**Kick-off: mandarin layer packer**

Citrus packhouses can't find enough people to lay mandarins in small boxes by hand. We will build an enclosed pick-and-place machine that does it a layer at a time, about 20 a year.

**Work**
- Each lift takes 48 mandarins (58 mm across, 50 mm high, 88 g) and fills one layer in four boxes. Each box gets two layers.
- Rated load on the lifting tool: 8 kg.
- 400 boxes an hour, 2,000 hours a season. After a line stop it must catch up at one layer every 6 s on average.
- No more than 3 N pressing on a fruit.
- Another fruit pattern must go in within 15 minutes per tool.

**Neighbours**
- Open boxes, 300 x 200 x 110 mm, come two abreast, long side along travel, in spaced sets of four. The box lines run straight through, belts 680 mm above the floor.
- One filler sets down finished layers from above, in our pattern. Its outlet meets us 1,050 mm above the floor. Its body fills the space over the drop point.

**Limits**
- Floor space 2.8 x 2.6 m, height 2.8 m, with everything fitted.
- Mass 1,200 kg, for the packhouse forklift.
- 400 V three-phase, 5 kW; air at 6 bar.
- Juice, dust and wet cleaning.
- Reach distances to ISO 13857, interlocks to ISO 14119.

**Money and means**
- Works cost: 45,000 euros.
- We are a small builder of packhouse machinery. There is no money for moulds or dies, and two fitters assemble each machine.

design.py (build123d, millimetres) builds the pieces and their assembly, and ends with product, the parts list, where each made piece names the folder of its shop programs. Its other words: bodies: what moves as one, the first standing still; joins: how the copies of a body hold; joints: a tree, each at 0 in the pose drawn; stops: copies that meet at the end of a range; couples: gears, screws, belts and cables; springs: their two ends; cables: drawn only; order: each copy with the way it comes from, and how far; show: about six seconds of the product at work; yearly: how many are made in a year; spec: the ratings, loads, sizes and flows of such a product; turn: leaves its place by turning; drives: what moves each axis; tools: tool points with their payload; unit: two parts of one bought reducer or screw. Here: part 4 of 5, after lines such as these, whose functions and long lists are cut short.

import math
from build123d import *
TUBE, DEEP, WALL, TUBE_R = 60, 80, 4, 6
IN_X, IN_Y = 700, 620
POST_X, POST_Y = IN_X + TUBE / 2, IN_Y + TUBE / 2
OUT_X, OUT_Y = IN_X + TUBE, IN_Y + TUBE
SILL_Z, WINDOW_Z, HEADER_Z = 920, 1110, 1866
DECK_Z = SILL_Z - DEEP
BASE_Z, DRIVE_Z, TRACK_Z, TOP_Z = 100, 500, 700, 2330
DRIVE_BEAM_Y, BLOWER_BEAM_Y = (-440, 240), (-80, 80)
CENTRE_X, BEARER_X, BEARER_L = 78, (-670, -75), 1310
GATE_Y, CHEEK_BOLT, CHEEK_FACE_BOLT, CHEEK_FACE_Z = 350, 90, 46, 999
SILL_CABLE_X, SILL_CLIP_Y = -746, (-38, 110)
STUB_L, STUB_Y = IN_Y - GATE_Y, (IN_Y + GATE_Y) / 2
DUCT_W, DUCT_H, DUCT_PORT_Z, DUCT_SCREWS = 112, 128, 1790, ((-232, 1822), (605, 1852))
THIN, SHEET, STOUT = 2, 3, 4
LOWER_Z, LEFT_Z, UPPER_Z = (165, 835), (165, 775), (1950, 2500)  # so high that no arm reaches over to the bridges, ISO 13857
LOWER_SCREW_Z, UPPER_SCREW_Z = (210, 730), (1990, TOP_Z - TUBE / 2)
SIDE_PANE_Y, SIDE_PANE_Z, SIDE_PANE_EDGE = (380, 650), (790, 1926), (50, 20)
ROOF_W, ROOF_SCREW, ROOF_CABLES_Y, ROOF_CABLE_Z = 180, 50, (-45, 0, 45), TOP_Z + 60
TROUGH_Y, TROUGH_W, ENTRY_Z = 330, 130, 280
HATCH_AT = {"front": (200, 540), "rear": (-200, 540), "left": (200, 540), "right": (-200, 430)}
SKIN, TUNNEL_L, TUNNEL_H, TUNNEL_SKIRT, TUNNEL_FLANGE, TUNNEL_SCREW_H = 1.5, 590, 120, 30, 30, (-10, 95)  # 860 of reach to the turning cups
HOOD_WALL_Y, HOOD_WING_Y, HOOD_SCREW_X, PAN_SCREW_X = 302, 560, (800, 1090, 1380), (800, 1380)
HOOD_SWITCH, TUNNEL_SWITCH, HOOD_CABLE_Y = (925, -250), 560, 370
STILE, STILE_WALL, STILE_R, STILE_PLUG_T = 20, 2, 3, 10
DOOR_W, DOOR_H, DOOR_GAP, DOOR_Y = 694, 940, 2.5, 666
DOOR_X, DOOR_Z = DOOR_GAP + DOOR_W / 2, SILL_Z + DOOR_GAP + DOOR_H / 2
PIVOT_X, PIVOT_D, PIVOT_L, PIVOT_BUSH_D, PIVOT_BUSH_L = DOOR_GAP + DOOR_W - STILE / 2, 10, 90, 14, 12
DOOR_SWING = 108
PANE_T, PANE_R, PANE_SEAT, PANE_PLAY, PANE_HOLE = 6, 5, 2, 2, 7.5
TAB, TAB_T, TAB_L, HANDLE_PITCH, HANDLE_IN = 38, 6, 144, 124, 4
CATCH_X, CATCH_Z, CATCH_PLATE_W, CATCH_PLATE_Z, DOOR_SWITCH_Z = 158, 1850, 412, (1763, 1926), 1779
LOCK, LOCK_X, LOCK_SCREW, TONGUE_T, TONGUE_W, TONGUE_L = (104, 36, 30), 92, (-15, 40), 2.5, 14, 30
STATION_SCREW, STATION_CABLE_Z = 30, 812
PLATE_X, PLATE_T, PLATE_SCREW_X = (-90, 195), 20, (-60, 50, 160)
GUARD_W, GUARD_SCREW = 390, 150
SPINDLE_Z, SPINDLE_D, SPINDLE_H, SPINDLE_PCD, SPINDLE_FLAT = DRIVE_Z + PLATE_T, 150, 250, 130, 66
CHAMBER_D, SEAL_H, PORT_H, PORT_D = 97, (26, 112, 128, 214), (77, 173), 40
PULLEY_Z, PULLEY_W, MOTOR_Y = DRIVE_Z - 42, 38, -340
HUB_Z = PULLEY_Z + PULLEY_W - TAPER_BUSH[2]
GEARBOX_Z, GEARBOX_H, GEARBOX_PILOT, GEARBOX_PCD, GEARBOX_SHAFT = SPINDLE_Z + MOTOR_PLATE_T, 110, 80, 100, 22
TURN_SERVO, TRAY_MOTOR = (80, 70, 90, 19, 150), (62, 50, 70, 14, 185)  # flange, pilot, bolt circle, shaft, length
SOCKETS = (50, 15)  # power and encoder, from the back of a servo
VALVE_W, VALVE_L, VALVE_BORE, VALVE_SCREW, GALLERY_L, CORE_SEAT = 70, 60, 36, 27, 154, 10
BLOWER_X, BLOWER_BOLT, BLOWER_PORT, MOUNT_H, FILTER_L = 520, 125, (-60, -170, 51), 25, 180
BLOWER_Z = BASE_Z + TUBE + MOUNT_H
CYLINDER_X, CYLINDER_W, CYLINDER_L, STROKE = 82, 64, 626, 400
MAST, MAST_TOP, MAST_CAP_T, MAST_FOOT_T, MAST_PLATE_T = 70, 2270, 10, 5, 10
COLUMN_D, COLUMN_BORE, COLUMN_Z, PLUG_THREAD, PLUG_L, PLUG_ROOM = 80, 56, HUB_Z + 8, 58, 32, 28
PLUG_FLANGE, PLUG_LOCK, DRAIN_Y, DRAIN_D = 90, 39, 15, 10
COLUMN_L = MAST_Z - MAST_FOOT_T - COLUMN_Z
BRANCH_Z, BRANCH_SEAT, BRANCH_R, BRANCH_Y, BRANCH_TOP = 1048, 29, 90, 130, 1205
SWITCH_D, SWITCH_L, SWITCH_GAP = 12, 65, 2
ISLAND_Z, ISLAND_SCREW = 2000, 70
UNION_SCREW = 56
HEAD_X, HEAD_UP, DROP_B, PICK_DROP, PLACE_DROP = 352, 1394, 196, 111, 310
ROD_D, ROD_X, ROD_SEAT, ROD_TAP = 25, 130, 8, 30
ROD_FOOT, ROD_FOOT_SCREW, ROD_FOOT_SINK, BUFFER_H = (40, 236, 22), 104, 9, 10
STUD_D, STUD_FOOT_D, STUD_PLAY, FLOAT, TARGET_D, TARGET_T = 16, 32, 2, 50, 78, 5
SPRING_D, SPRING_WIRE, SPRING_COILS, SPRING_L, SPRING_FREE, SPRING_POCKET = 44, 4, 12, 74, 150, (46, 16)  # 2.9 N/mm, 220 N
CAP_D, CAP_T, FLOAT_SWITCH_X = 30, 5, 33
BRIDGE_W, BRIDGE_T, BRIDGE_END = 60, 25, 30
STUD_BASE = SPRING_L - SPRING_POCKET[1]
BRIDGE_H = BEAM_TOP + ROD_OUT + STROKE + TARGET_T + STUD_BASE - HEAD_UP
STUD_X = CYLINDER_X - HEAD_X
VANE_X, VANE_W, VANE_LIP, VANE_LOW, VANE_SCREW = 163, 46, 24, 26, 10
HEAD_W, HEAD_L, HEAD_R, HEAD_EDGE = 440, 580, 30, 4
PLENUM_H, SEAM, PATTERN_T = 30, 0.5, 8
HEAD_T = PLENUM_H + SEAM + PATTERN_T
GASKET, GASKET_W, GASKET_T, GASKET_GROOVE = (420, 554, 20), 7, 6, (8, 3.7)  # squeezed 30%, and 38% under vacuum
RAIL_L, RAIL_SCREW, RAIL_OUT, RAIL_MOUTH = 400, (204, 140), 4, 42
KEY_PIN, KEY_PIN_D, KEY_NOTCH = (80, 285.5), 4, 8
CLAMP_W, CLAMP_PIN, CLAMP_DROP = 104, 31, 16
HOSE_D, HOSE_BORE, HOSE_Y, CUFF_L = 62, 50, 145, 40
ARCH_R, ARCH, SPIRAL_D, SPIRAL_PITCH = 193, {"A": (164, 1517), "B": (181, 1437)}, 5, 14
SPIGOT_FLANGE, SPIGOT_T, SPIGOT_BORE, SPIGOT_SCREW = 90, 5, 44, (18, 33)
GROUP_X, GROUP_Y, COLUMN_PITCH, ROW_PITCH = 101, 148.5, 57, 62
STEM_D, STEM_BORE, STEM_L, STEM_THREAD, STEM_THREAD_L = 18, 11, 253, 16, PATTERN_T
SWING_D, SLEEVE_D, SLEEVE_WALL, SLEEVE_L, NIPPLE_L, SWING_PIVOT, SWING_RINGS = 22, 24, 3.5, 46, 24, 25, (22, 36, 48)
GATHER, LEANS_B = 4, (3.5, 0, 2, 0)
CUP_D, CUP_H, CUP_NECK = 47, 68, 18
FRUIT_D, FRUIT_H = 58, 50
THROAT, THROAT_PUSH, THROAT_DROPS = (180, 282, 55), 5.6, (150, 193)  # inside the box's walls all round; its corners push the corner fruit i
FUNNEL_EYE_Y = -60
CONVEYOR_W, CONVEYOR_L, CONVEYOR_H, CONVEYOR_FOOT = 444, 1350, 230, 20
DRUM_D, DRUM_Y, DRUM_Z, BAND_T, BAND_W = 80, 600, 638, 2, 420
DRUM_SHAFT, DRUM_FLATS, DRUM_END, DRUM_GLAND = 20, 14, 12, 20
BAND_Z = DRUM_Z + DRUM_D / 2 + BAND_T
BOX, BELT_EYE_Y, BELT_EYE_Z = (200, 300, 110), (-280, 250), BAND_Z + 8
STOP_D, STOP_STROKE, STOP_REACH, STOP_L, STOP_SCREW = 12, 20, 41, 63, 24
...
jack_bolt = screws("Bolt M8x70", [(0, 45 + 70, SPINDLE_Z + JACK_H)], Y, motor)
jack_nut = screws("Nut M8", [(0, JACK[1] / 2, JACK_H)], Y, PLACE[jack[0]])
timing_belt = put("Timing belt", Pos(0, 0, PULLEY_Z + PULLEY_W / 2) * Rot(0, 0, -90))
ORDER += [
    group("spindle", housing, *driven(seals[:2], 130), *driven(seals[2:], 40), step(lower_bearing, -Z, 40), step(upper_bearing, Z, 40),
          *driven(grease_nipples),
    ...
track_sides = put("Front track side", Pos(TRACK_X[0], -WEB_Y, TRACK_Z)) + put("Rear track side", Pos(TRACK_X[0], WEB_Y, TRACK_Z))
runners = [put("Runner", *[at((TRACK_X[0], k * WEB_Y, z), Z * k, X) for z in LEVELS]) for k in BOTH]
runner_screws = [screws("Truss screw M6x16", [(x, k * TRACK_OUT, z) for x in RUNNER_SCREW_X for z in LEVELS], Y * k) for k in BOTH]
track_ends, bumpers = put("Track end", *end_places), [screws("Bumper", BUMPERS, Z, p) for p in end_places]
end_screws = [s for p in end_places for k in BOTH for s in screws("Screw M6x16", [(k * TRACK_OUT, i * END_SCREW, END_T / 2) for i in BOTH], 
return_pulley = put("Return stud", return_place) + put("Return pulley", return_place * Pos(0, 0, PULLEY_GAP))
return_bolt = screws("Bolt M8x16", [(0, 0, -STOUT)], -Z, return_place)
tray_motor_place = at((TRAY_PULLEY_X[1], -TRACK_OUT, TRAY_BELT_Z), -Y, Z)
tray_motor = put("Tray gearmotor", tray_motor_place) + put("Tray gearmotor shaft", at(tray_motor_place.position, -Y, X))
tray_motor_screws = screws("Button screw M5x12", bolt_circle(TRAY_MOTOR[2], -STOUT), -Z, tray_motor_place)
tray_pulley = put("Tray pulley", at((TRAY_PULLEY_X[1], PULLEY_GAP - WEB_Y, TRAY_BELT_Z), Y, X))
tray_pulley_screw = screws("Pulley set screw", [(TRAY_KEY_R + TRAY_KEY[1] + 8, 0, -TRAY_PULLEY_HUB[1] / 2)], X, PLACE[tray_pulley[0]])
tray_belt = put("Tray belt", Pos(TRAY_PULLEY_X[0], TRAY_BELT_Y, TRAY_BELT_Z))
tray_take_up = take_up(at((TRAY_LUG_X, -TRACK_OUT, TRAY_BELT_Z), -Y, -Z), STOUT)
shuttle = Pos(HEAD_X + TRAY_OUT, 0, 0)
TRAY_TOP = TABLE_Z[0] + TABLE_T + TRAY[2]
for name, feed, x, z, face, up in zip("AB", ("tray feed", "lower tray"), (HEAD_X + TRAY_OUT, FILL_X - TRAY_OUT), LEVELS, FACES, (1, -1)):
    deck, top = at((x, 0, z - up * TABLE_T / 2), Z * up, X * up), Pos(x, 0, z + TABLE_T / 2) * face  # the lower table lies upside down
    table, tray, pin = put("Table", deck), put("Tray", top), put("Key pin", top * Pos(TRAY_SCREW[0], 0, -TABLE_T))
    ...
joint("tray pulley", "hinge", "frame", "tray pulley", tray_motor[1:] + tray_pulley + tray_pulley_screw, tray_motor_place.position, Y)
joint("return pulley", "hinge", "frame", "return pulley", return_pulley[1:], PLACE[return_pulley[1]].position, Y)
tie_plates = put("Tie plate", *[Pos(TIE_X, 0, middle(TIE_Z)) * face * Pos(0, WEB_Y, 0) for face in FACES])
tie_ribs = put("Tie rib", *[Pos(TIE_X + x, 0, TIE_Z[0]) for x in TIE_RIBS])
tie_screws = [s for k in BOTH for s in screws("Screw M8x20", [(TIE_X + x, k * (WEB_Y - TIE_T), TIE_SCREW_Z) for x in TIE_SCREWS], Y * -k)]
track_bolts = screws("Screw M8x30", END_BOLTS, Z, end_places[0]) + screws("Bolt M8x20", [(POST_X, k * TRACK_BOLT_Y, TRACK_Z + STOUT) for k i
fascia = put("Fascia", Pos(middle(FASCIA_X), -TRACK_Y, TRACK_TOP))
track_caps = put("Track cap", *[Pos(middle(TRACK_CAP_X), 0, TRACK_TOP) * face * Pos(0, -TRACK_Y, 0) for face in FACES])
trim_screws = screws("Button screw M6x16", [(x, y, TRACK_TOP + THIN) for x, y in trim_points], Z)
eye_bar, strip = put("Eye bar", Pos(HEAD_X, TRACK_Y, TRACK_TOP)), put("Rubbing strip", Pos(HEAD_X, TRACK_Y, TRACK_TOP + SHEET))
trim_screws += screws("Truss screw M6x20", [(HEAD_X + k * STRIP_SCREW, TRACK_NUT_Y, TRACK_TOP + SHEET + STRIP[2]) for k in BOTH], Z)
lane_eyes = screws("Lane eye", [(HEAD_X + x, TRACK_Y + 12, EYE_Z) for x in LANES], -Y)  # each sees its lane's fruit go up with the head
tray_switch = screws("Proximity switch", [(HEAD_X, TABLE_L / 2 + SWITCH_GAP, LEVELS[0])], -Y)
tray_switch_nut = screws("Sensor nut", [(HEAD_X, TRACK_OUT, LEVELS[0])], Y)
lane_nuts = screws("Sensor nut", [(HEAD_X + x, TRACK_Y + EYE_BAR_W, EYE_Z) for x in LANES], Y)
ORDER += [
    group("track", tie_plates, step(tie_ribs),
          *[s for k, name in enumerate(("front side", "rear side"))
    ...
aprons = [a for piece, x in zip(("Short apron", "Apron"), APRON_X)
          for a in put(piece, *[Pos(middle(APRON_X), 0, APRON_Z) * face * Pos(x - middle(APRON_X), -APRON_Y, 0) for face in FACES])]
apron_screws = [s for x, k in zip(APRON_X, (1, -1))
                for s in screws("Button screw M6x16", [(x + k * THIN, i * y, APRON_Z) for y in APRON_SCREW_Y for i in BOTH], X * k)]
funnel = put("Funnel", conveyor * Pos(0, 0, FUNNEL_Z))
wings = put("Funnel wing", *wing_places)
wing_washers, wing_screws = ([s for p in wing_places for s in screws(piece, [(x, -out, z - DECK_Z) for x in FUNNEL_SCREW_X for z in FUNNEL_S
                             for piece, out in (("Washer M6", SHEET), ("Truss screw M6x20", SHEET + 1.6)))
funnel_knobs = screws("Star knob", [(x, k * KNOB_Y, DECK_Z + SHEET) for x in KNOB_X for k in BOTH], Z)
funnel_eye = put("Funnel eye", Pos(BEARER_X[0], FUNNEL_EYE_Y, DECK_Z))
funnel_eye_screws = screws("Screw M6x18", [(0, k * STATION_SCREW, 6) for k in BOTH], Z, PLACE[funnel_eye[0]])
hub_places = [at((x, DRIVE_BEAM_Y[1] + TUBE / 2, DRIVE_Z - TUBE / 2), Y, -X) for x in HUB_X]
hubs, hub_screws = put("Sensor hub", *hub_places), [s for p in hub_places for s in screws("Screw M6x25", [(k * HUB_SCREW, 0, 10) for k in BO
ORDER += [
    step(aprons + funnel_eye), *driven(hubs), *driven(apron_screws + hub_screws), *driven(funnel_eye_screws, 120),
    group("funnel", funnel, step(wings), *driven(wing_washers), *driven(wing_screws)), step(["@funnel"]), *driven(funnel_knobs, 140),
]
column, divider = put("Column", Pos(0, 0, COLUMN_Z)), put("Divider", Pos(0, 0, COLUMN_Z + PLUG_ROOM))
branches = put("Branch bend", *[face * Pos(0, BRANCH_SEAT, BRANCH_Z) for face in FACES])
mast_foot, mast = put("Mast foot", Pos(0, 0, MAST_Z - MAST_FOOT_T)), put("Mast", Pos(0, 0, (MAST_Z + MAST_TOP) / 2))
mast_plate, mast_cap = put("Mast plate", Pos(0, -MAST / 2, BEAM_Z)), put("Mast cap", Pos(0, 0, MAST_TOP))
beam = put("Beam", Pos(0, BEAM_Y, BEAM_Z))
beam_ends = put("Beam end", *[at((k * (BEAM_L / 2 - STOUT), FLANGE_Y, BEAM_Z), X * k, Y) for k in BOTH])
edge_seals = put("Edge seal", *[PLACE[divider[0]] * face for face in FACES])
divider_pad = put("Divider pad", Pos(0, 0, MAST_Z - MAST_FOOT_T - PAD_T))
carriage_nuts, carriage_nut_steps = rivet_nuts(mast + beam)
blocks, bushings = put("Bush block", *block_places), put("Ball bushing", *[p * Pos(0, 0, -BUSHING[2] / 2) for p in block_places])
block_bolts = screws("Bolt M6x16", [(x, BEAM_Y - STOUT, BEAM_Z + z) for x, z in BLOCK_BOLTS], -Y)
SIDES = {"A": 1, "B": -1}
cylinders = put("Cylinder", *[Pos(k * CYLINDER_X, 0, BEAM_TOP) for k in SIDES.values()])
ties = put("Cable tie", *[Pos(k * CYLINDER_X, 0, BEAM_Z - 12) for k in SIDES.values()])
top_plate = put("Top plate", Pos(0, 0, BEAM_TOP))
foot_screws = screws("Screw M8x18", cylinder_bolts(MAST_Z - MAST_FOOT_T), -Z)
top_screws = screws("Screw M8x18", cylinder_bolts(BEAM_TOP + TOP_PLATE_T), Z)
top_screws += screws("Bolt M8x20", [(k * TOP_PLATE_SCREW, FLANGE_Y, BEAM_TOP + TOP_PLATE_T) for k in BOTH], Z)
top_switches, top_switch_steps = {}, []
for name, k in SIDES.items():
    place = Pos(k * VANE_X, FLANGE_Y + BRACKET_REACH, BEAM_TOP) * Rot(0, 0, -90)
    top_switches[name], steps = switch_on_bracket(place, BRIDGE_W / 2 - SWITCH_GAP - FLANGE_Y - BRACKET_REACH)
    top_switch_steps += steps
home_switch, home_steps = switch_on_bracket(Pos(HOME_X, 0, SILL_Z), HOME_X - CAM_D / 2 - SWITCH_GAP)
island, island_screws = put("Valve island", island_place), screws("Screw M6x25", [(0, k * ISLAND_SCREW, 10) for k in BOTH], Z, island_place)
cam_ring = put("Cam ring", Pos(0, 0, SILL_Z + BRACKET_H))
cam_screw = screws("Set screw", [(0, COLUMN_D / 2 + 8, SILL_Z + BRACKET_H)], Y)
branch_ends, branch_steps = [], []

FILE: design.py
for face, branch in zip(FACES, branches):
    end, steps = hose_end(face * Pos(0, BRANCH_Y, BRANCH_TOP - CUFF_L), [branch], clips=2)
    branch_ends, branch_steps = branch_ends + end, branch_steps + steps
spacer, plug = put("Wheel spacer", Pos(0, 0, PULLEY_Z + PULLEY_W)), put("Column plug", Pos(0, 0, HUB_Z))
wheel, taper_bush = (put(piece, Pos(0, 0, PULLEY_Z)) for piece in ("Wheel", "Taper bush"))
join("clamp", taper_bush, column)
plug_pad, plug_screw = put("Plug pad", Pos(0, 0, HUB_Z + PLUG_L)), screws("Set screw", [(0, PLUG_LOCK, HUB_Z - 8)], -Z)
join("glue", plug_pad, plug)
drains = screws("Drain valve", [(0, k * DRAIN_Y, HUB_Z - 10) for k in BOTH], -Z)  # the passages are flushed from the hoses' ends through these
belt_guard = put("Belt guard", Pos(0, middle(DRIVE_BEAM_Y), DRIVE_Z - TUBE - THIN))
guard_screws = screws("Button screw M6x16", corners(GUARD_SCREW, length(DRIVE_BEAM_Y) / 2, 0), -Z, PLACE[belt_guard[0]])
union = put("Union stator", Pos(0, 0, TOP_Z)) + put("Union rotor", Pos(0, 0, MAST_TOP + MAST_CAP_T))
union_screws = screws("Screw M6x18", [(0, k * UNION_SCREW, 8) for k in BOTH], Z, PLACE[union[1]])
roof = put("Roof channel", Pos(0, 0, TOP_Z))
roof_screws = screws("Button screw M6x16", corners(POST_X, ROOF_SCREW, SHEET), Z, PLACE[roof[0]])
union_mounts = screws("Rubber mount", [(k * UNION_SCREW, 0, TOP_Z + SHEET) for k in BOTH], Z)  # they let the stator follow the mast's run-out
union_nuts = screws("Nut M8", [(k * UNION_SCREW, 0, TOP_Z) for k in BOTH], -Z)
union_bolts = screws("Bolt M8x16", [(k * UNION_SCREW, 0, TOP_Z + UNION_EAR + 8) for k in BOTH], Z)

joint("turn", "hinge", "frame", "carriage",
      column + divider + branches + mast_foot + mast + mast_plate + mast_cap + beam + beam_ends + blocks + bushings + block_bolts + cylinders + ties + top_plate
      + foot_screws + top_screws + top_switches["A"] + top_switches["B"] + island + island_screws + cam_ring + cam_screw + branch_ends + spacer + wheel + plug
      + plug_pad + plug_screw + carriage_nuts + taper_bush + drains + edge_seals + divider_pad + union[1:] + union_screws + lower_bearing[1:] + upper_bearing[1:],
      upper_place.position, Z, after={"lift B": DROP_B})
joint("pinion", "hinge", "frame", "pinion", gearbox[1:2] + pinion + pinion_key + pinion_screw, gearbox_place.position, Z)
joint("turn motor", "hinge", "frame", "turn motor", turn_servo[1:] + gearbox[2:], servo_place.position, Z)

# Lifts and heads


def inward_of(x):
    """The way along x from a lane to the middle of its group."""
    return math.copysign(1, math.copysign(GROUP_X, x) - x)


HEAD_Z = {"A": HEAD_UP, "B": HEAD_UP - DROP_B}

pistons, pattern_plates, float_switches, lift_steps = {}, {}, {}, []
for (name, side), face in zip(SIDES.items(), FACES):
    head = Pos(side * HEAD_X, 0, HEAD_Z[name])
    lift = head * face
    drop = HEAD_UP - HEAD_Z[name]
    rods = screws("Guide rod", [(k * ROD_X, 0, ROD_FOOT[2] - ROD_SEAT) for k in BOTH], Z, lift)
    rod_feet = put("Rod foot", *[lift * Pos(k * ROD_X, 0, 0) for k in BOTH])
    buffers = screws("Buffer", [(k * ROD_X, 0, ROD_FOOT[2]) for k in BOTH], Z, lift)
    pair("press", buffers, rods)
    rod_screws = screws("Countersunk screw M10x30", [(k * ROD_X, 0, 0) for k in BOTH], -Z, lift)
    over = lift * Pos(0, 0, BRIDGE_H)
    bridge = put("Bridge", over)
    bridge_screws = screws("Screw M10x30", [(k * ROD_X, 0, BRIDGE_T) for k in BOTH], Z, over)
    float_switches[name] = screws("Proximity switch", [(STUD_X + FLOAT_SWITCH_X, 0, SWITCH_GAP - STUD_BASE)], -Z, over)
    float_switches[name] += screws("Sensor nut", [(STUD_X + FLOAT_SWITCH_X, 0, 0)], -Z, over)
    vane = put("Vane", Pos(side * VANE_X, BRIDGE_W / 2, HEAD_Z[name] + VANE_LOW))
    vane_screws = screws("Screw M5x12", [(k * VANE_SCREW, SHEET, BRIDGE_H + BRIDGE_T / 2 - VANE_LOW) for k in BOTH], Y, PLACE[vane[0]])
    rod_end = over * Pos(STUD_X, 0, -STUD_BASE)
    shoulder = rod_end * Pos(0, 0, -TARGET_T)
    pistons[name], target, stud = put("Piston rod", shoulder), put("Float target", shoulder), put("Float stud", rod_end)
    spring, cap = put("Float spring", rod_end), put("Float cap", rod_end * Pos(0, 0, STUD_TOP))
    cap_screw = screws("Screw M8x18", [(0, 0, STUD_TOP + CAP_T)], Z, rod_end)

    plenum, gasket = put("Plenum", lift), put("Gasket", head * Pos(0, 0, GASKET_GROOVE[1] - PLENUM_H))
    join("glue", gasket, plenum)
    plenum_screws = screws("Screw M8x30", corners(ROD_X, ROD_FOOT_SCREW, ROD_FOOT[2] - ROD_FOOT_SINK), Z, lift)
    inlet, inlet_steps = spigot(head * Pos(0, side * HOSE_Y, 0))
    rails = put("Head rail", *[head * f * Pos(HEAD_W / 2, 0, 0) for f in FACES])
    rail_screws = screws("Button screw M5x12", corners(*RAIL_SCREW, SHEET), Z, head)
    lip_screws = [s for rail in rails for s in screws("Lip screw", LIP_SCREWS, -Z, PLACE[rail])]
    key_pin = put("Key pin", head * Pos(*KEY_PIN, -PLENUM_H - PATTERN_T))
    join("press", key_pin, plenum)
    clamp_places = [head * f * Pos(0, -HEAD_L / 2, 0) for f in FACES]
    clamps = put("Head clamp", *clamp_places)
    dowels = [d for p in clamp_places for d in screws("Dowel", [(k * CLAMP_PIN, 12, -CLAMP_DROP) for k in BOTH], -Y, p)]
    join("press", dowels, plenum)
    clamp_screws = put("Star knob", clamp_places[0] * at((0, -SHEET, -CLAMP_DROP), -Y, X)) + screws("Button screw M8x14", [(0, -SHEET, -CLAMP_DROP)],
                                                                                                    -Y, clamp_places[1])

    under = head * Pos(0, 0, -HEAD_T)
    pattern_plates[name] = put("Pattern plate", under)
    stiff = [p for p in PATTERN if p not in SWINGING[name]]
    stems, cups = put("Stem", *[under * Pos(x, y, 0) for x, y in stiff]), put("Cup", *[under * Pos(x, y, -STEM_L) for x, y in stiff])
    nipples = put("Nipple", *[under * Pos(x, y, 0) for x, y in SWINGING[name]])
    sleeves, swing_stems, swing_cups, swings = [], [], [], []
    for k, (x, y) in enumerate(SWINGING[name]):
        inward = inward_of(x)
        lean = LEANS_B[k] if name == "B" and y == -END_ROW else 0
        way, most = (-X, GATHER - 1.5) if abs(x) == GROUP_X else (Y * -inward if lean else (X - Y * inward).normalized(), GATHER)
        pivot = under * Pos(x, y, -SWING_PIVOT)
        sleeves += put("Sleeve", pivot * Rot(*(way * lean / 2)))
        swing_stems += put("Swing stem", pivot * Rot(*(way * lean)))
        swing_cups += put("Cup", PLACE[swing_stems[-1]] * Pos(0, 0, SWING_PIVOT - STEM_L))
        swings.append((pivot.position, way, [-lean, most - lean]))
    pair("press", cups + swing_cups + sleeves + sleeves, stems + swing_stems + nipples + swing_stems)

    joint(f"lift {name}", "slide", "carriage", f"piston {name}", pistons[name] + target + stud + cap + cap_screw + spring, rod_end.position, Z,
          range=[drop - STROKE, drop],
          after={"lift B": DROP_B, "turn": -180} if name == "A" else {})  # it goes furthest down over the funnel
    joint(f"float {name}", "slide", f"piston {name}", f"head {name}",
          plenum + rods + rod_feet + buffers + rod_screws + bridge + bridge_screws + float_switches[name] + vane + vane_screws + gasket + plenum_screws + inlet
          + rails + rail_screws + lip_screws + key_pin + clamps + dowels + clamp_screws + pattern_plates[name] + stems + cups + nipples + sleeves,
          spot(over, STUD_X, 0, 0), Z, range=[0, FLOAT], after={f"lift {name}": -FLOAT - BUFFER_H})
    # A sleeve bends every way, as the funnel pushes its fruit, and springs back
    for k, (point, way, span) in enumerate(swings):
        joint(f"gather {name}{k + 1}", "hinge", f"head {name}", f"stem {name}{k + 1}", [swing_stems[k], swing_cups[k]], point, way, range=span,
              flexes=sleeves[k])
    STOPS += [{"joint": f"float {name}", "at": 0, "between": bridge + stud}, {"joint": f"float {name}", "at": FLOAT, "between": bridge + cap}]
    SPRINGS.append({"copy": spring[0], "from": [f"piston {name}", list(rod_end.position)], "to": [f"head {name}", list(spot(rod_end, 0, 0, SPRING_L))]})

    lift_steps += [
        step(target, Z, 50), step(stud, Z, 50), step(rods, Z, 350), step(buffers, -Z, 30), step(rod_feet, -Z, 30), *driven(rod_screws, 40),
        step(spring, Z, STUD_TOP + 10), group(f"bridge {name}", bridge, *[step([copy], -Z, 60) for copy in float_switches[name]]),
        step([f"@bridge {name}"], Z, 150), *driven(bridge_screws, 40), step(cap, Z, 30), *driven(cap_screw), step(vane, Y, 40), *driven(vane_screws),
        group(f"head {name}", plenum, *inlet_steps, *driven(dowels), step(key_pin + gasket, -Z, 20),
              step(rails[:1], X, 40), step(rails[1:], -X, 40), *driven(rail_screws),
              group(f"pattern {name}", pattern_plates[name], step(stems + nipples, -Z, 20), step(sleeves, -Z, 30), step(swing_stems, -Z, 30),
                    step(cups + swing_cups, -Z, 30)),
              {"put": [f"@pattern {name}"], "path": [[0, 0, HEAD_T + 1 - RAIL_MOUTH], [0, -HEAD_L - 20, 0]]}, *driven(lip_screws),
              step(clamps[:1], -Y, 50), step(clamps[1:], Y, 50), *driven(clamp_screws)),
        step([f"@head {name}"], -Z, 80), *driven(plenum_screws, 45),
    ]

ORDER += [
    group("carriage", column, step(branches[:1], Y, 40), step(branches[1:], -Y, 40), step(mast_foot), step(mast), step(mast_cap, Z, 30),
          step(mast_plate, -Y, 40), step(beam, -Y, 40), *driven(beam_ends), *carriage_nut_steps,
          group("divider", divider, step(edge_seals[:1], X, 15), step(edge_seals[1:], -X, 15), step(divider_pad, Z, 20)), step(["@divider"], -Z, COLUMN_L + 20),
          group("bushes", blocks, step(bushings, Z, 60)), step(["@bushes"], Y), *driven(block_bolts, 70),
          step(cylinders[:1] + pistons["A"], X, 70), step(cylinders[1:] + pistons["B"], -X, 70), *driven(foot_screws), step(top_plate, Z, 500),
          *driven(top_screws),
          {"put": ties, "in_place": "tied"}, *top_switch_steps, *driven(island), *driven(island_screws), *branch_steps, *lift_steps,
          step(cam_ring, -Z, 600), *driven(cam_screw)),
    step(["@carriage"], Z, 1900), step(spacer, -Z, 70), {"put": wheel + taper_bush, "path": [[0, 0, -120], [0, -900, 0]]},
    group("plug", plug, step(plug_pad, Z, 20)), step(["@plug"], -Z, 40), *driven(plug_screw + drains),
    {"put": timing_belt, "in_place": "threaded"}, step(belt_guard, -Z, 100), *driven(guard_screws),
    *home_steps, group("roof", roof, *driven(union_mounts), *driven(union_nuts)), step(["@roof"]), *driven(roof_screws),
    step(union), *driven(union_screws + union_bolts, 100),
]

# Control cabinet

wall = at((-OUT_X, CABINET_Y, CABINET_Z), -X, -Y)
cabinet = put("Cabinet", wall)
cabinet_bolts = screws("Bolt M8x16", [(x, y, -SHEET) for x, y, _ in CABINET_NUTS], -Z, wall)
cabinet_bolts += screws("Bolt M8x16", [(x, CABINET_BOLT_Z[1] - CABINET_Z, CABINET_WALL) for x in CABINET_BOLTS], Z, wall)
glands = [g for point, way in CABINET_GLANDS for g in screws("Gland", [point], -way, wall)]
backplate = put("Backplate", wall * Pos(0, 0, BACKPLATE_H))
board = wall * Pos(0, 0, BACKPLATE_H + SHEET)
backplate_bolts = screws("Bolt M8x16", corners(BACKPLATE_SCREW, BACKPLATE_SCREW, 0), Z, board)
din_rail = put("DIN rail", board * Pos(0, DIN_Y, 0))
drives = put("Servo drive", *[board * Pos(x, DRIVES_Y, 0) for x in SERVO_DRIVE_X])
drives += [d for piece, x in zip(("Inverter", "Belt inverter"), INVERTER_X) for d in put(piece, board * Pos(x, DRIVES_Y, 0))]
board_screws = screws("Screw M5x16", [(x, y, 5) for x, y in DRIVE_SCREWS], Z, board) + screws("Screw M5x12", [(x, y, 1) for x, y in DIN_SCREWS], Z, board)
MODULE_X = {"Contactor": (-330, -280), "PLC": (-160,), "Fuse block": (-55,), "Safety relay": (0,), "Standstill monitor": (36,), "Power supply": (80,),
            "Breaker": (165, 225), "Isolator": (ISOLATOR_X,), "Earth terminal": (362,)}
modules = [m for piece, xs in MODULE_X.items() for m in put(piece, *[board * Pos(x, DIN_Y, 7.5) for x in xs])]
join("snap", modules, din_rail)
lid, latches = put("Cabinet door", wall) + put("Cabinet seal", wall), put("Cabinet latch", *[wall * Pos(x, y, LATCH_CAM) for x, y in LATCHES])
controls = put("Screen", wall * Pos(0, SCREEN_Y, LID_OUT)) + put("Isolator handle", wall * Pos(ISOLATOR_X, DIN_Y, LID_OUT))
control_screws = screws("Screw M5x12", LID_SCREWS, -Z, wall)
vents = [v for piece, place in zip(("Filter fan", "Louvre"), LOUVRES) for v in put(piece, wall * Pos(*place, LID_OUT))]
join("snap", vents, lid[:1])
joint("cabinet door", "hinge", "frame", "cabinet door", lid + controls + control_screws + vents, spot(wall, HINGE[0], HINGE_Y[0], HINGE[1]), -Z,
      range=[0, LID_SWING], after={"lower latch": 90, "upper latch": 90}, holds_by=latches[:1] + cabinet)
for name, latch in zip(("lower latch", "upper latch"), latches):
    joint(name, "hinge", "cabinet door", name, [latch], PLACE[latch].position, X, range=[0, 90], holds_by=[latch, lid[0]])
plate_grommet = put("Plate grommet", wall * Pos(0, DUCT_PORT_Z - CABINET_Z, BACKPLATE_H))
join("snap", plate_grommet, backplate)
earths = screws("Earth stud", [(EARTH_X, EARTH_Y, BACKPLATE_H + SHEET)], Z, wall)
earths += screws("Earth stud", [(FLOOR_GLANDS[-2], DECK_Z - TUBE / 2 - CABINET_Z, 0)], Z, wall)
pair("weld", earths, backplate + cabinet_sill)
air_place = at((-OUT_X - GLAND_H, CABINET_Y + CABINET / 2, AIR_SET_Z), Y, -X)
air_set, air_screws = put("Air set", air_place), screws("Screw M6x16", [(k * 40, 0, 6) for k in BOTH], Z, air_place)

ORDER += [
    *driven(earths[1:2]), group("cabinet", cabinet, *driven(glands + air_set), *driven(air_screws)), step(["@cabinet"], -X),
    *driven(cabinet_bolts, 100), group("backplate", backplate, *driven(earths[:1] + plate_grommet), *rivet_nuts(backplate)[1]),
    step(["@backplate"], -X, CABINET_D), *driven(backplate_bolts),
    step(din_rail + drives, -X, CABINET_D), *driven(board_screws), step(modules, -X, CABINET_D),
    group("cabinet door", lid + latches, *driven(controls + vents, 70), *driven(control_screws)), step(["@cabinet door"], -X),
]

# Guards

WALLS = {"front": at((0, -OUT_Y, 0), -Y, X), "rear": at((0, OUT_Y, 0), Y, -X), "left": at((-OUT_X, 0, 0), -X, -Y), "right": at((OUT_X, 0, 0), X, Y)}
panels, panel_screws = [], []
for name, place in WALLS.items():
    endwise = name in ("left", "right")
    panels += put(f"{name.capitalize()} panel", place * Pos(0, LOWER_Z[0], 0)) + put("Upper side panel" if endwise else "Upper panel",
                                                                                     place * Pos(0, UPPER_Z[0], 0))
    panel_screws += screws("Truss screw M6x16", [(k * (POST_Y if endwise else POST_X), z, THIN) for k in BOTH for z in LOWER_SCREW_Z + UPPER_SCREW_Z], Z, place)
side_pane_place = WALLS["left"] * Pos(-middle(SIDE_PANE_Y), middle(SIDE_PANE_Z), 0)
side_pane = put("Side pane", side_pane_place) + put("Window pane", window * Pos(0, 0, TAB_FACE))
window_screws = screws("Truss screw M6x12", [(x, y, TAB_FACE + PANE_T) for x, y in WINDOW_HOLES], Z, window)
panel_screws += screws("Truss screw M6x20", [(x, y, PANE_T) for x, y in SIDE_PANE_SCREWS], Z, side_pane_place)
lower_panels, upper_panels = dict(zip(WALLS, panels[::2])), dict(zip(WALLS, panels[1::2]))
grommet = put("Grommet", WALLS["left"] * Pos(-TROUGH_Y, ENTRY_Z, 0))
join("snap", grommet, [lower_panels["left"]])
for name, across in (("front", [0]), ("rear", [0]), ("right", GATE_CABLES_Y)):
    grommet += put("Panel grommet", *[WALLS[name] * Pos(x, STATION_CABLE_Z, 0) for x in across])
    join("snap", grommet[-len(across):], [lower_panels[name]])
grommet += put("Panel grommet", *[WALLS["left"] * Pos(y, ROOF_CABLE_Z, 0) for y in ROOF_CABLES_Y])
join("snap", grommet[-len(ROOF_CABLES_Y):], [upper_panels["left"]])


def dock_switch(place):
    """A coded switch on a skin; gives the copy and the steps."""
    switch = put("Dock switch", place)
    return switch[0], driven(switch) + driven(screws("Truss screw M6x16", [(0, 0, -SKIN)], -Z, place))


hood_place = Pos(OUT_X, 0, TRACK_TOP)
hood, hood_end = put("Hood", hood_place), put("Hood end", Pos(TRACK_X[1], 0, TRACK_Z))
hood_wings = put("Hood wing", *[hood_place * Pos(SKIN / 2, 0, 0) * face * Pos(0, HOOD_WALL_Y + SKIN, 0) for face in FACES])
join("weld", hood_wings + hood_end, hood)
hood_switch, hood_switch_steps = dock_switch(Pos(*HOOD_SWITCH, TRACK_TOP + HOOD_H))
pan = put("Track pan", Pos(TRACK_X[1], 0, TRACK_Z))
hood_screws = screws("Truss screw M6x16", [(x, k * TRACK_NUT_Y, TRACK_TOP + SKIN) for x in HOOD_SCREW_X for k in BOTH], Z)
hood_screws += screws("Truss screw M6x16", [(x, k * TRACK_BOLT_Y, TRACK_Z - SKIN) for x in PAN_SCREW_X for k in BOTH], -Z)
wing_bolts, wing_nuts = (screws(piece, [(x, i * STUB_Y + k * CHEEK_FACE_BOLT, CHEEK_FACE_Z) for i, k in corners(1, 1)], way)
                         for piece, x, way in (("Bolt M8x16", OUT_X - SHEET, -X), ("Nut M8", OUT_X + SKIN, X)))
ORDER += [group("hood", hood, step(hood_wings, -X, 20), step(hood_end, X, 20), *hood_switch_steps), step(["@hood"], X, HOOD_L + 20), step(pan, -Z),
          *driven(hood_screws), *driven(wing_bolts, 90), *driven(wing_nuts)]

tunnel_switches, panel_steps = {}, []
for name, place in WALLS.items():
    across = {"front": -HEAD_X, "rear": HEAD_X}.get(name)
    host, ways = lower_panels[name], tunnel_screws(across) if across else []
    out = axis(place)
    hatch = put("Hatch", place * Pos(*HATCH_AT[name], THIN))
    fixing = screws("Truss screw M6x12", [(x, y, 2 * THIN) for x, y, _ in hatch_screws(name)] + [(x, y, THIN + SKIN) for x, y, _ in ways], Z, PLACE[host])
    under_track = [list(out * 30), [0, 0, TRACK_Z - 15 - LOWER_Z[1]]] if name == "right" else []
    panel_steps += [group(f"{name} panel", [host], *driven(weld_nuts(6, host, hatch_screws(name) + ways, -Z))),
                    {"put": [f"@{name} panel"], "path": [*under_track, list(out * 700)]}, *driven(hatch)]
    if across:
        mouth = place * Pos(across, BAND_Z, THIN)
        tunnel = put("Tunnel", mouth)
        tunnel_switches[name], steps = dock_switch(mouth * at((0, TUNNEL_H + SKIN, TUNNEL_SWITCH), Y))
        panel_steps += [group(f"{name} tunnel", tunnel, *steps), step([f"@{name} tunnel"], out)]
    panel_steps += driven(fixing)

stations, station_screws = [], []

for (wall_name, face), sill, header in zip(zip(("front", "rear"), FACES), sills, headers):
    inner = face * at((0, -IN_Y, 0), -Y, X)
    catch_plate = put("Catch plate", inner * Pos(0, middle(CATCH_PLATE_Z), 0))
    catches, switches = (screws(piece, [(k * CATCH_X, z, 0) for k in BOTH], Z, inner) for piece,
                         z in (("Magnet catch", CATCH_Z), ("Door switch", DOOR_SWITCH_Z)))
    plate_fixing = screws("Truss screw M6x16", [(k * CATCH_X, HEADER_Z + DEEP / 2, -SHEET) for k in BOTH], -Z, inner)
    catch_fixing = screws("Truss screw M6x16", [(k * CATCH_X, z, -SHEET) for k in BOTH for z in (CATCH_Z, DOOR_SWITCH_Z)], -Z, inner)
    locks = put("Guard lock", *[inner * at((k * LOCK_X, LOCK_Z, 0), Z, X * k) for k in BOTH])
    catch_fixing += screws("Button screw M5x12", [(k * (LOCK_X + x), LOCK_Z, -SHEET) for k in BOTH for x in LOCK_SCREW], -Z, inner)
    ORDER += [step(catch_plate, axis(inner, -Z), 40), *driven(plate_fixing), *driven(catches + switches + locks, 70), *driven(catch_fixing)]
    station = WALLS[wall_name] * Pos(0, SILL_Z - DEEP / 2, 0)
    stations.append(put("Stop station", station) + put("Start rocker", station * Pos(0, -14, 40)) + put("Stop button", station * Pos(0, -59, 44)))
    station_screws += screws("Screw M6x25", [(k * STATION_SCREW, 0, 10) for k in BOTH], Z, station)

    for k, hand, catch in zip(BOTH, ("left", "right"), catches):
        name = f"{wall_name} {hand} door"
        door = face * at((k * DOOR_X, -DOOR_Y, DOOR_Z), -Y, X * k)
        out = axis(door)
        stiles = put("Door stile", *[door * Pos(i * (DOOR_W - STILE) / 2, 0, 0) for i in BOTH])
        rails = put("Door rail", *[door * Pos(0, i * k * (DOOR_H - STILE) / 2, 0) for i in BOTH])
        plugs = put("Stile plug", *[door * at(((DOOR_W - STILE) / 2, i * DOOR_H / 2, 0), Y * i, X) for i in BOTH])
        tabs = put("Corner tab", *[door * Pos(p) * Rot(0, 0, turn) for p, turn in zip(corners(*DOOR_TAB, TAB_FACE), TAB_TURNS)])
        tabs += put("Handle tab", *[door * turn * Pos(DOOR_TAB[0], 0, TAB_FACE) for turn in FACES[::-1]])  # a door serves either hand, so one stays bare
        join("weld", rails, stiles)
        pair("weld", tabs + plugs, [stiles[i] for i in (0, 0, 1, 1, 0, 1, 1, 1)])
        glass, handle = put("Door pane", door * Pos(0, 0, TAB_FACE)), put("Handle", door * Pos(HANDLE_HOLES[0][0], 0, TAB_FACE + PANE_T))
        lock_corner = (-DOOR_TAB[0], k * DOOR_TAB[1])
        fixing = screws("Truss screw M6x12", [(*p, TAB_FACE + PANE_T) for p in DOOR_HOLES if p != lock_corner], Z, door)
        fixing += screws("Truss screw M6x20", [(*lock_corner, TAB_FACE + PANE_T)], Z, door)
        tongue = put("Lock tongue", door * at((*lock_corner, TAB_FACE - TAB_T), -Z, X))
        tongue_nut = put("Nut M6", PLACE[tongue[0]] * Pos(0, 0, TONGUE_T))
        handle_screws = screws("Screw M6x20", [(x, y, TAB_FACE - TAB_T) for x, y in HANDLE_HOLES], -Z, door)
        magnet = screws("Code magnet", [(CATCH_X - DOOR_X, k * (DOOR_SWITCH_Z - DOOR_Z), TAB_FACE)], -Z, door)
        join("glue", magnet, glass)
        pivot = face * Pos(k * PIVOT_X, -DOOR_Y, 0)
        bushes = [b for z in (DECK_Z, HEADER_Z) for b in screws("Pivot bush", [(0, 0, z)], -Z, pivot) + screws("Pivot bush", [(0, 0, z + DEEP)], Z, pivot)]
        pair("press", bushes, [sill, sill, header, header])
        pins = [p for i in BOTH for p in screws("Pivot screw", [(0, 0, DOOR_Z + i * DOOR_H / 2)], Z * i, pivot)]
        joint(name, "hinge", "frame", name, stiles + rails + plugs + tabs + glass + handle + fixing + handle_screws + magnet + pins + tongue + tongue_nut,
              spot(pivot, 0, 0, SILL_Z), Z * k, range=[0, DOOR_SWING], holds_by=[catch, rails[1]])
        STOPS.append({"joint": name, "at": 0, "between": [rails[1], catch]})
        ORDER += [
            *driven(bushes, 20),
            group(name, stiles, step(rails, out, 40), *driven(plugs), step(tabs, -out, 40), step(glass, out, 30), *driven(fixing + handle + magnet),
                  *driven(handle_screws + tongue), *driven(tongue_nut)),
            step([f"@{name}"], out, 60), *driven(pins, PIVOT_L + 20),
        ]

ORDER += [*panel_steps, *driven(panels[1::2], 700), *driven(side_pane, 40), *driven(window_screws), *driven(panel_screws + grommet),
          *[s for station in stations for s in driven(station)], *driven(station_screws, 60)]

# The work: a layer of fruit on the tray, and four boxes on the belt

fruit = put("Mandarin", *[shuttle * Pos(x, y, TRAY_TOP + FRUIT_SINK) for x, y in PATTERN])
corner_fruit = [fruit[PATTERN.index(p)] for p in SWINGING["B"]]
boxes = put("Box", *[conveyor * Pos(p) for p in corners(BOX[0] / 2 + 0.5, BOX[1] / 2, BAND_Z)])


def gathered(share):
    """The corner fruit and head A's tubes over them, as far in as the funnel has pushed them."""
    swing = math.degrees(THROAT_PUSH / (STEM_L - SWING_PIVOT + CUP_H + FRUIT_H / 2))
    return {f"{name}{k + 1}": share * most for k in range(len(corner_fruit)) for name, most in (("corner fruit ", THROAT_PUSH), ("gather A", swing))}


PUSHED_IN = {name: value for name, value in gathered(1).items() if "fruit" in name}
ON_TRAY = dict.fromkeys(["fruit.turn", "fruit.slide", *PUSHED_IN], 0)
CARRIED = {"tray feed": -TRAY_OUT, "lift B": DROP_B, "fruit.slide": 90, "fruit.turn": -180}
for entry in JOINTS:
    entry["after"] = {**ON_TRAY, **entry.get("after", {})}
joint("fruit", "turn-slide", "tray A", "fruit", [f for f in fruit if f not in corner_fruit], (TRAY_OUT, 0, TRAY_TOP), Z,
      range={"slide": [PICK_DROP - PLACE_DROP, PICK_DROP], "turn": [-180, 0]}, loose=True, after={**CARRIED, **PUSHED_IN})
for k, (copy, (x, _)) in enumerate(zip(corner_fruit, SWINGING["B"]), 1):
    joint(f"corner fruit {k}", "slide", "fruit", f"corner fruit {k}", [copy], PLACE[copy].position, (Y + X * inward_of(x)).normalized(),
          range=[0, THROAT_PUSH], loose=True, after=CARRIED)
join("rests", boxes, box_belt)
ORDER += [{"put": fruit, "path": [[0, 0, 30], [TRAY_STROKE - TRAY_OUT, 0, 0], [0, 0, HOOD_H]]}, step(boxes[1::2], -Y, 1650), step(boxes[::2], -Y, 1500)]


# Cables, tubes and hoses


def waypoint(body, point, way):
    return [body, [round(v, 2) for v in point], [round(v, 4) for v in way]]


def bends(d, points, body="frame"):
    """The points of a run whose corners are rounded to well over three diameters."""
    points = [Vector(*p) for p in points]
    ways = [(b - a).normalized() for a, b in zip(points, points[1:])]
    through = [(points[0], ways[0])]
    for corner, before, after in zip(points[1:], ways, ways[1:]):
        reach = min(4 * d, 3.1 * d + 4) * math.tan(math.radians(before.get_angle(after)) / 2)
        through += [(corner - before * reach, before), (corner + after * reach, after)]
    through.append((points[-1], ways[-1]))
    return [waypoint(body, p, way) for k, (p, way) in enumerate(through) if k == 0 or (p - through[k - 1][0]).length > 1]


def cable(d, *points, body="frame", finish="black rubber"):
    return {"d": d, "finish": finish, "through": bends(d, points, body)}


def inside(x, y, z=GLAND_H):
    return spot(wall, x, y, z)


TERMINAL_H, MODULE_LOW, MODULE_TOP, DRIVE_LOW, DRIVE_TOP = 60, DIN_Y - MODULE_H / 2, DIN_Y + MODULE_H / 2, DRIVES_Y - DRIVE_H / 2, DRIVES_Y + DRIVE_H / 2
SAFE_H, LOOP_Y, LOOP_H, LID_RUN = 100, 300, 190, LID_IN - 28


def feeder(k, d, source, leaves_at, *onward):
    """From a unit in the cabinet through floor gland k, the grommet and the trough, and on to its load."""
    lane, x, floor = TROUGH_Y + 50 - 12.5 * k, -OUT_X - GLAND_H, BASE_Z + TUBE + THIN + d / 2 + 0.5
    onward = [(p[0], lane if p[1] is None else p[1], p[2]) for p in map(tuple, onward)]
    start = [inside(source[0], source[1], source[2]), inside(source[0], -290 - 14 * k, source[2]), inside(FLOOR_GLANDS[k], -330 - 14 * k)]
    down = [inside(FLOOR_GLANDS[k], -CABINET / 2 - 120), (x, lane, ENTRY_Z + 150), (x, lane, ENTRY_Z), (-IN_X, lane, ENTRY_Z), (120 - IN_X, lane, floor)]
    return cable(d, *start, *down, (leaves_at, lane, floor), *onward)


def jumper(d, a, b, y, out=TERMINAL_H):
    """A lead inside the cabinet between two terminals, each (x, y), by way of the height y."""
    return cable(d, *[inside(*p, out) for p in (a, (a[0], y), (b[0], y), b)])


def door_lead(d, k, start, end, finish="black rubber"):
    """From a unit in the cabinet to one on its door, by loop k of those that hang at the hinges."""
    x, top, low = 50 - CABINET / 2 + 8 * k, LOOP_Y + 8 * k, LOOP_Y - 150
    fixed = [*start, (start[-1][0], top, LOOP_H), (x, top, LOOP_H), (x, low, LOOP_H)]
    swinging = [(x + 50, low, LID_RUN), (x + 50, top, LID_RUN), (end[0][0], top, LID_RUN), *end]
    return {"d": d, "finish": finish, "through": bends(d, [inside(*p) for p in fixed]) + bends(d, [inside(*p) for p in swinging], "cabinet door")}


def hub_plug(k, out, hub=0):
    return [spot(hub_places[hub], *HUB_PORTS[k], 40 + reach) for reach in (out, 0)]


def socket(place, size, back, out):
    return [spot(place, 0, size[0] / 2 + 16 + s, size[4] - back) for s in (out, 0)]


def tail(switch, out):
    return [spot(PLACE[switch], 0, 0, -SWITCH_L - s) for s in (0, out)]


def at_height(point, z):
    return Vector(point.X, point.Y, z)


def to_union(y, rise):
    """Through a grommet in the upper left panel, and over the roof channel to a port of the union."""
    return [(-IN_X, y, ROOF_CABLE_Z), (-120, 0, TOP_Z + rise), (-35, 0, TOP_Z + rise)]


def suction_hose(name, side):
    """The arch from a head to its branch on the column, and the spiral that stiffens it."""
    (x, z), y = ARCH[name], side * (HOSE_Y + BRANCH_Y) / 2
    cuff, branch = (side * HEAD_X, side * HOSE_Y, HEAD_Z[name] + SPIGOT_T + CUFF_L), (0, side * BRANCH_Y, BRANCH_TOP)
    bow = ThreePointArc((side * (x + ARCH_R), y, z), (side * x, y, z + ARCH_R), (side * (x - ARCH_R), y, z))
    legs = Spline(cuff, bow @ 0, tangents=(Z, Z)), Spline(bow @ 1, branch, tangents=(-Z, -Z))
    rides = "carriage" if HEAD_Z[name] == HEAD_UP else f"head {name}"
    wall = [waypoint(f"head {name}", cuff, Z), *[waypoint(rides, bow @ (k / 4), bow % (k / 4)) for k in range(5)], waypoint("carriage", branch, -Z)]
    r, spiral = (HOSE_D - SPIRAL_D) / 2, []
    for run in (legs[0], bow, legs[1]):
        count = 4 * round(run.length / SPIRAL_PITCH)
        for k in range(count):
            way = run % (k / count)
            out = way.cross(Y).normalized().rotate(Axis((0, 0, 0), way), 90 * k)
            spiral.append(waypoint(rides, run @ (k / count) + out * r, (way.cross(out) * r + way * SPIRAL_PITCH / math.tau).normalized()))
    return [{"d": 2 * r, "finish": "#9a9184 plastic", "through": wall}, {"d": SPIRAL_D, "finish": "#b9b3a6 plastic", "through": spiral[1:]}]


PLC_X, FUSE_X, RELAY_X, MONITOR_X, SUPPLY_X, PE_X = (MODULE_X[piece][0] for piece in ("PLC", "Fuse block", "Safety relay", "Standstill monitor", "Power supply",
                                                                                      "Earth terminal"))
CONTACTOR_X, BREAKER_X = MODULE_X["Contactor"], MODULE_X["Breaker"]
CABLES = []
for k, (d, back) in enumerate(zip((9, 6), SOCKETS)):  # power with brake, then encoder
    near, end = socket(servo_place, TURN_SERVO, back, 45 + 20 * k)
    x = PLATE_X[1] + 25 + 15 * k
    CABLES.append(feeder(k, d, (SERVO_DRIVE_X[0] - 15 + 30 * k, DRIVE_LOW, GLAND_H), x, (x, None, 370), (x, near.Y, 370), (x, near.Y, GEARBOX_Z + 42),
                         at_height(near, GEARBOX_Z + 42), near, end))
    near, end = socket(tray_motor_place, TRAY_MOTOR, back, 60)
    x, y = IN_X - 110 + 20 * k, GATE_CABLES_Y[k]
    CABLES.append(feeder(2 + k, d, (SERVO_DRIVE_X[1] - 15 + 30 * k, DRIVE_LOW, GLAND_H), x, (x, None, 600), (x, y, 600), (x, y, STATION_CABLE_Z),
                         (OUT_X + 60, y, STATION_CABLE_Z), near, end))
bus = hub_plug(11, 45)

CABLES += [
    feeder(4, 10, (INVERTER_X[0], DRIVE_LOW, GLAND_H), 320, (320, None, 350), (320, -40, 350), (320, -40, BLOWER_Z + 280),
           (BLOWER_X - 50, -40, BLOWER_Z + 280)),
    feeder(5, 7, (INVERTER_X[1], DRIVE_LOW, GLAND_H), -65, (-65, None, 300), (-65, DRUM_Y, 300), (-65, DRUM_Y, DRUM_Z),
           spot(drum_place, 0, 0, CONVEYOR_W / 2 + DRUM_END + DRUM_GLAND)),
    feeder(6, 8, (PLC_X, MODULE_LOW, TERMINAL_H), bus[0].X - 80, at_height(bus[0], 290), *bus),
    feeder(7, 7, (RELAY_X, MODULE_LOW, TERMINAL_H), 0, (0, None, 300), (0, IN_Y - 20, 300), (0, IN_Y - 20, STATION_CABLE_Z), (0, OUT_Y + 4, STATION_CABLE_Z)),
    feeder(8, 6, (RELAY_X + 8, MODULE_LOW, TERMINAL_H), IN_X - 50, (IN_X - 50, None, 400), (IN_X - 50, HOOD_CABLE_Y, 600),
           (IN_X - 50, HOOD_CABLE_Y, STATION_CABLE_Z), (OUT_X + 60, HOOD_CABLE_Y, STATION_CABLE_Z), (OUT_X + 60, TRACK_OUT + 6, TRACK_TOP),
           (OUT_X + 60, HOOD_WALL_Y + 6, TRACK_TOP + HOOD_H + 10), (OUT_X + 60, HOOD_SWITCH[1], TRACK_TOP + HOOD_H + 10), spot(PLACE[hood_switch], -15, 0, 10)),
    cable(8, *hub_plug(9, 70)[::-1], *hub_plug(11, 70, hub=1)),
]
for k, eye in enumerate(lane_eyes):
    lead, plug_in = tail(eye, 30), hub_plug(k, 97)
    CABLES.append(cable(4, *lead, at_height(lead[1], 680), at_height(plug_in[0], DRIVE_Z + 60), *plug_in))
for k, z in enumerate(PORT_H):
    coil, plug_in = Vector(VALVE_W / 2 + 60, SPINDLE_FLAT + VALVE_L / 2, SPINDLE_Z + z), hub_plug(7 + k, 35 + 12 * k)
    x = coil.X + 25 + 10 * k
    CABLES.append(cable(5, coil, (x, coil.Y, coil.Z), (x, plug_in[0].Y, coil.Z), (x, plug_in[0].Y, plug_in[0].Z), *plug_in))
lead, plug_in = spot(PLACE[home_switch[0]], 0, 0, 7 - SWITCH_L) + Y * SWITCH_D / 2, hub_plug(6, 70)
CABLES.append(cable(4, lead, lead + Y * 60, (lead.X, 130, SILL_Z - 15), (lead.X, plug_in[0].Y, SILL_Z - 15), (lead.X, plug_in[0].Y, plug_in[0].Z), *plug_in))
lead, plug_in = tail(tray_switch[0], 30), hub_plug(10, 83)
CABLES.append(cable(4, *lead, at_height(lead[1], 680), at_height(plug_in[0], DRIVE_Z + 60), *plug_in))
for k, hand, ports in zip(BOTH, ("left", "right"), ((0, 1, 2), (5, 4, 3))):
    far, near = (tail(eye, 18) for eye in belt_eyes[hand])
    round_spindle = [far[1] + Y * 45, far[1] + Vector(-34 * k, 145, -48)]
    coil = [spot(PLACE[box_stops[hand][0]], 0, 0, STOP_L + out) for out in (0, 20)]
    for i, (lead, port) in enumerate(zip((far + round_spindle, near, coil), ports)):
        plug_in = hub_plug(port, 35 + 10 * i, hub=1)
        corner = Vector(lead[-1].X, plug_in[0].Y, lead[-1].Z)
        CABLES.append(cable(4, *lead, corner, at_height(corner, plug_in[0].Z), *plug_in))
for name, k in zip(("front", "rear"), BOTH):
    run = [(k * HEAD_X, TUNNEL_SWITCH + THIN - 15), (k * HEAD_X, 20), (k * 39, 20)]
    CABLES.append(cable(4, *[spot(WALLS[name], x, STATION_CABLE_Z, out) for x, out in run], finish="grey plastic"))

back_gland = spot(wall, *BACK_GLAND, 0)
for d, dy, x, start, end_x in (
    (7, 2.5, SILL_CABLE_X, [(0, -OUT_Y - 4, STATION_CABLE_Z), (0, -590, STATION_CABLE_Z), (-20, -570, DECK_Z + 30), (-140, -590, DECK_Z + 8),
                    (SILL_CABLE_X, -590, DECK_Z + 8)], RELAY_X - 6),
    (4, -4, -739, [(BEARER_X[0], FUNNEL_EYE_Y + 21, DECK_Z + 36), (BEARER_X[0], 40, DECK_Z + 36), (-739, 120, DECK_Z + 8)], PLC_X - 40),
):
    y, across = back_gland.Y + dy, BACK_GLAND[0] - dy
    rise = [(x, y + 60, DECK_Z + 8), (-IN_X + 10, y, back_gland.Z - 70), (-IN_X + 10, y, back_gland.Z)]
    within = [inside(across, BACK_GLAND[1], TERMINAL_H), inside(across, 40 + 3 * d, TERMINAL_H), inside(end_x, 40 + 3 * d, TERMINAL_H),
              inside(end_x, MODULE_LOW, TERMINAL_H)]
    CABLES.append(cable(d, *start, *rise, *within))
for k in BOTH:
    for i, (end, y, z, module) in zip(BOTH, ((CATCH_X + 15, k * (IN_Y + 18), DOOR_SWITCH_Z, RELAY_X), (LOCK_X + LOCK[0] / 2, k * (IN_Y + 8), LOCK_Z, MONITOR_X))):
        x, high, between = DUCT_W - OUT_X - 29 + 4 * i, CATCH_Z - 18, end - (30 if i < 0 else LOCK[0])
        rise = [(-end - 23, y, z), (-end - 23, y, high)] if i < 0 else [(-end - 60, y, z), (-end - 120, y, high)]
        port = (-2.2 * k, DUCT_PORT_Z - CABINET_Z + 2.2 * i, TERMINAL_H + 5 * (i + 1))
        CABLES.append(cable(4, (between, y, z), (-between, y, z), finish="grey plastic"))
        CABLES.append(cable(4, (-end, y, z), *rise, (x, y, high), (x, k * 520, high), (x, CABINET_Y + 2.2 * k, DUCT_PORT_Z + 2.2 * i), inside(*port),
                            inside(module - 2.2 * k, MODULE_TOP + 30, port[2]), inside(module - 2.2 * k, MODULE_TOP, port[2]), finish="grey plastic"))

mains_x = FLOOR_GLANDS[-1]
air_in, air_out = (spot(air_place, 27 * k, 0, 36) for k in BOTH)
CABLES += [
    cable(12, inside(ISOLATOR_X, MODULE_LOW, TERMINAL_H), inside(ISOLATOR_X, 0, TERMINAL_H), inside(mains_x, -300), inside(mains_x, 7 - CABINET_Z),
          inside(mains_x, 7 - CABINET_Z, CABINET_D)),
    jumper(8, (ISOLATOR_X, MODULE_TOP), (BREAKER_X[1], MODULE_TOP), MODULE_TOP + 45),
    jumper(8, (ISOLATOR_X + 20, MODULE_TOP), (BREAKER_X[0], MODULE_TOP), MODULE_TOP + 65),
    jumper(8, (BREAKER_X[0], MODULE_LOW), (SUPPLY_X, MODULE_LOW), MODULE_LOW - 35),
    jumper(8, (BREAKER_X[1], MODULE_LOW), (CONTACTOR_X[1], MODULE_LOW), MODULE_LOW - 70),
    jumper(8, (CONTACTOR_X[1] + 12, MODULE_TOP), (CONTACTOR_X[0] - 12, MODULE_TOP), MODULE_TOP + 45),
    cable(8, inside(CONTACTOR_X[0] - 14, MODULE_LOW, TERMINAL_H), inside(CONTACTOR_X[0] - 14, DRIVE_TOP, TERMINAL_H)),
    *[jumper(8, (CONTACTOR_X[0] - 5 + 9 * k, MODULE_LOW), (x, DRIVE_TOP), DRIVE_TOP + 45 + 12 * k) for k, x in enumerate(SERVO_DRIVE_X[1:] + INVERTER_X)],
    jumper(6, (SUPPLY_X, MODULE_TOP), (FUSE_X + 10, MODULE_TOP), MODULE_TOP + 50),
    jumper(4, (FUSE_X - 10, MODULE_TOP), (PLC_X + 55, MODULE_TOP), MODULE_TOP + 25),
    jumper(4, (FUSE_X, MODULE_LOW), (RELAY_X - 16, MODULE_LOW), MODULE_LOW - 25),
    jumper(4, (RELAY_X + 16, MODULE_TOP), (PLC_X, MODULE_TOP), MODULE_TOP + 38),
    *[jumper(4, (RELAY_X - 16 + 6 * k, MODULE_TOP), (x, MODULE_TOP), MODULE_TOP + 70 + 8 * k) for k, x in enumerate((CONTACTOR_X[1] - 12, CONTACTOR_X[0] + 12))],
    *[jumper(4, (RELAY_X - 15 + 10 * k, MODULE_LOW), (x - 18, DRIVE_TOP), 60 - 8 * k, SAFE_H) for k, x in enumerate(SERVO_DRIVE_X + INVERTER_X)],
    jumper(4, (MONITOR_X, MODULE_TOP), (RELAY_X, MODULE_TOP), MODULE_TOP + 25, SAFE_H),
    jumper(4, (MONITOR_X, MODULE_LOW), (SERVO_DRIVE_X[0], DRIVE_TOP), 20, SAFE_H + 15),
    *[jumper(4, (PLC_X + dx, MODULE_LOW), (x + 18, DRIVE_TOP), 75 + 6 * k) for k, (dx, x) in enumerate(zip((-60, -10, 30, 50), SERVO_DRIVE_X + INVERTER_X))],
    door_lead(4, 0, [(FUSE_X, DIN_Y, 120), (FUSE_X, DIN_Y, LOOP_H)], [(-300, LOUVRES[0][1], LID_RUN), (LOUVRES[0][0] - LOUVRE / 2, LOUVRES[0][1], LID_RUN)]),
    door_lead(5, 1, [(PLC_X, DIN_Y, 110), (PLC_X, DIN_Y, LOOP_H)], [(-280, SCREEN_Y, LID_RUN), (-SCREEN[0] / 2, SCREEN_Y, LID_RUN)]),
    door_lead(4, 2, [(PE_X, DIN_Y + 12, 85), (PE_X, DIN_Y + 12, LOOP_H)], [(*LID_EARTH, LID_RUN - 2), (*LID_EARTH, LID_IN - EARTH_L)], "#9fbf2a plastic"),
    *[cable(d, inside(x, MODULE_TOP, out), inside(x, MODULE_TOP + 90, out), inside(gland, CABINET / 2 - 50), at_height(inside(gland, 0), TOP_Z - 100),
            (-OUT_X - GLAND_H, y, ROOF_CABLE_Z), *to_union(y, rise))
      for d, x, out, gland, y, rise in ((8, ROOF_GLANDS[0], TERMINAL_H, ROOF_GLANDS[0], ROOF_CABLES_Y[1], 61),
                                        (6, RELAY_X - 14, SAFE_H, ROOF_GLANDS[1], ROOF_CABLES_Y[0], 50))],
    *[cable(4, inside(x, MODULE_TOP, out), inside(x, SIDE_GLAND, out), inside(-400, SIDE_GLAND, GLAND_H + 2.2 * k),
            *[inside(-CABINET / 2 - dx, y, GLAND_H + dz * k) for dx, y, dz in ((45, SIDE_GLAND, 2.2), (15, AIR_SET_Z - CABINET_Z + 120, AIR_SET_PLUG))],
            spot(air_place, k * AIR_SET_PLUG, 52, 15))
      for k, x, out in ((-1, PLC_X - 50, TERMINAL_H + 20), (1, RELAY_X + 14, SAFE_H + 15))],
    cable(10, air_out, air_out - X * 60, at_height(air_out - X * 60, 2000), (air_out.X - 60, ROOF_CABLES_Y[2], TOP_Z - 80),
          (air_out.X - 60, ROOF_CABLES_Y[2], ROOF_CABLE_Z), *to_union(ROOF_CABLES_Y[2], 74), finish="blue plastic"),
    cable(12, air_in, air_in + X * 55, at_height(air_in + X * 55, 7), at_height(air_in + X * 55, 7) + Y * 150, finish="blue plastic"),
]
for k, place in enumerate([wall * Pos(CABINET_EARTH), *map(PLACE.get, earths)]):
    end = [spot(place, 0, 0, EARTH_L + out) for out in (40, 0)]
    via = [inside(FLOOR_GLANDS[-2], y) for y in (-300, -CABINET / 2 - 60)] if k == 2 else []  # the frame's lead, 10 mm2, leaves by a gland
    CABLES.append(cable(6.5 if via else 4, *[inside(PE_X - 9 + 6 * k, y, TERMINAL_H) for y in (MODULE_LOW, 100)], *via, *end, finish="#9fbf2a plastic"))
CABLES.append(cable(4, *[inside(x, y, z) for x, y, z in ((ISOLATOR_X, 90, TERMINAL_H), (ISOLATOR_X, 130, 120), (PE_X, 160, 120), (PE_X, DIN_Y, 120),
                                                         (PE_X, DIN_Y, 85))],
                    finish="#9fbf2a plastic"))  # the cord's own earth core

ISLAND_LOW, ISLAND_Y = ISLAND_Z - 60, MAST / 2 + 38
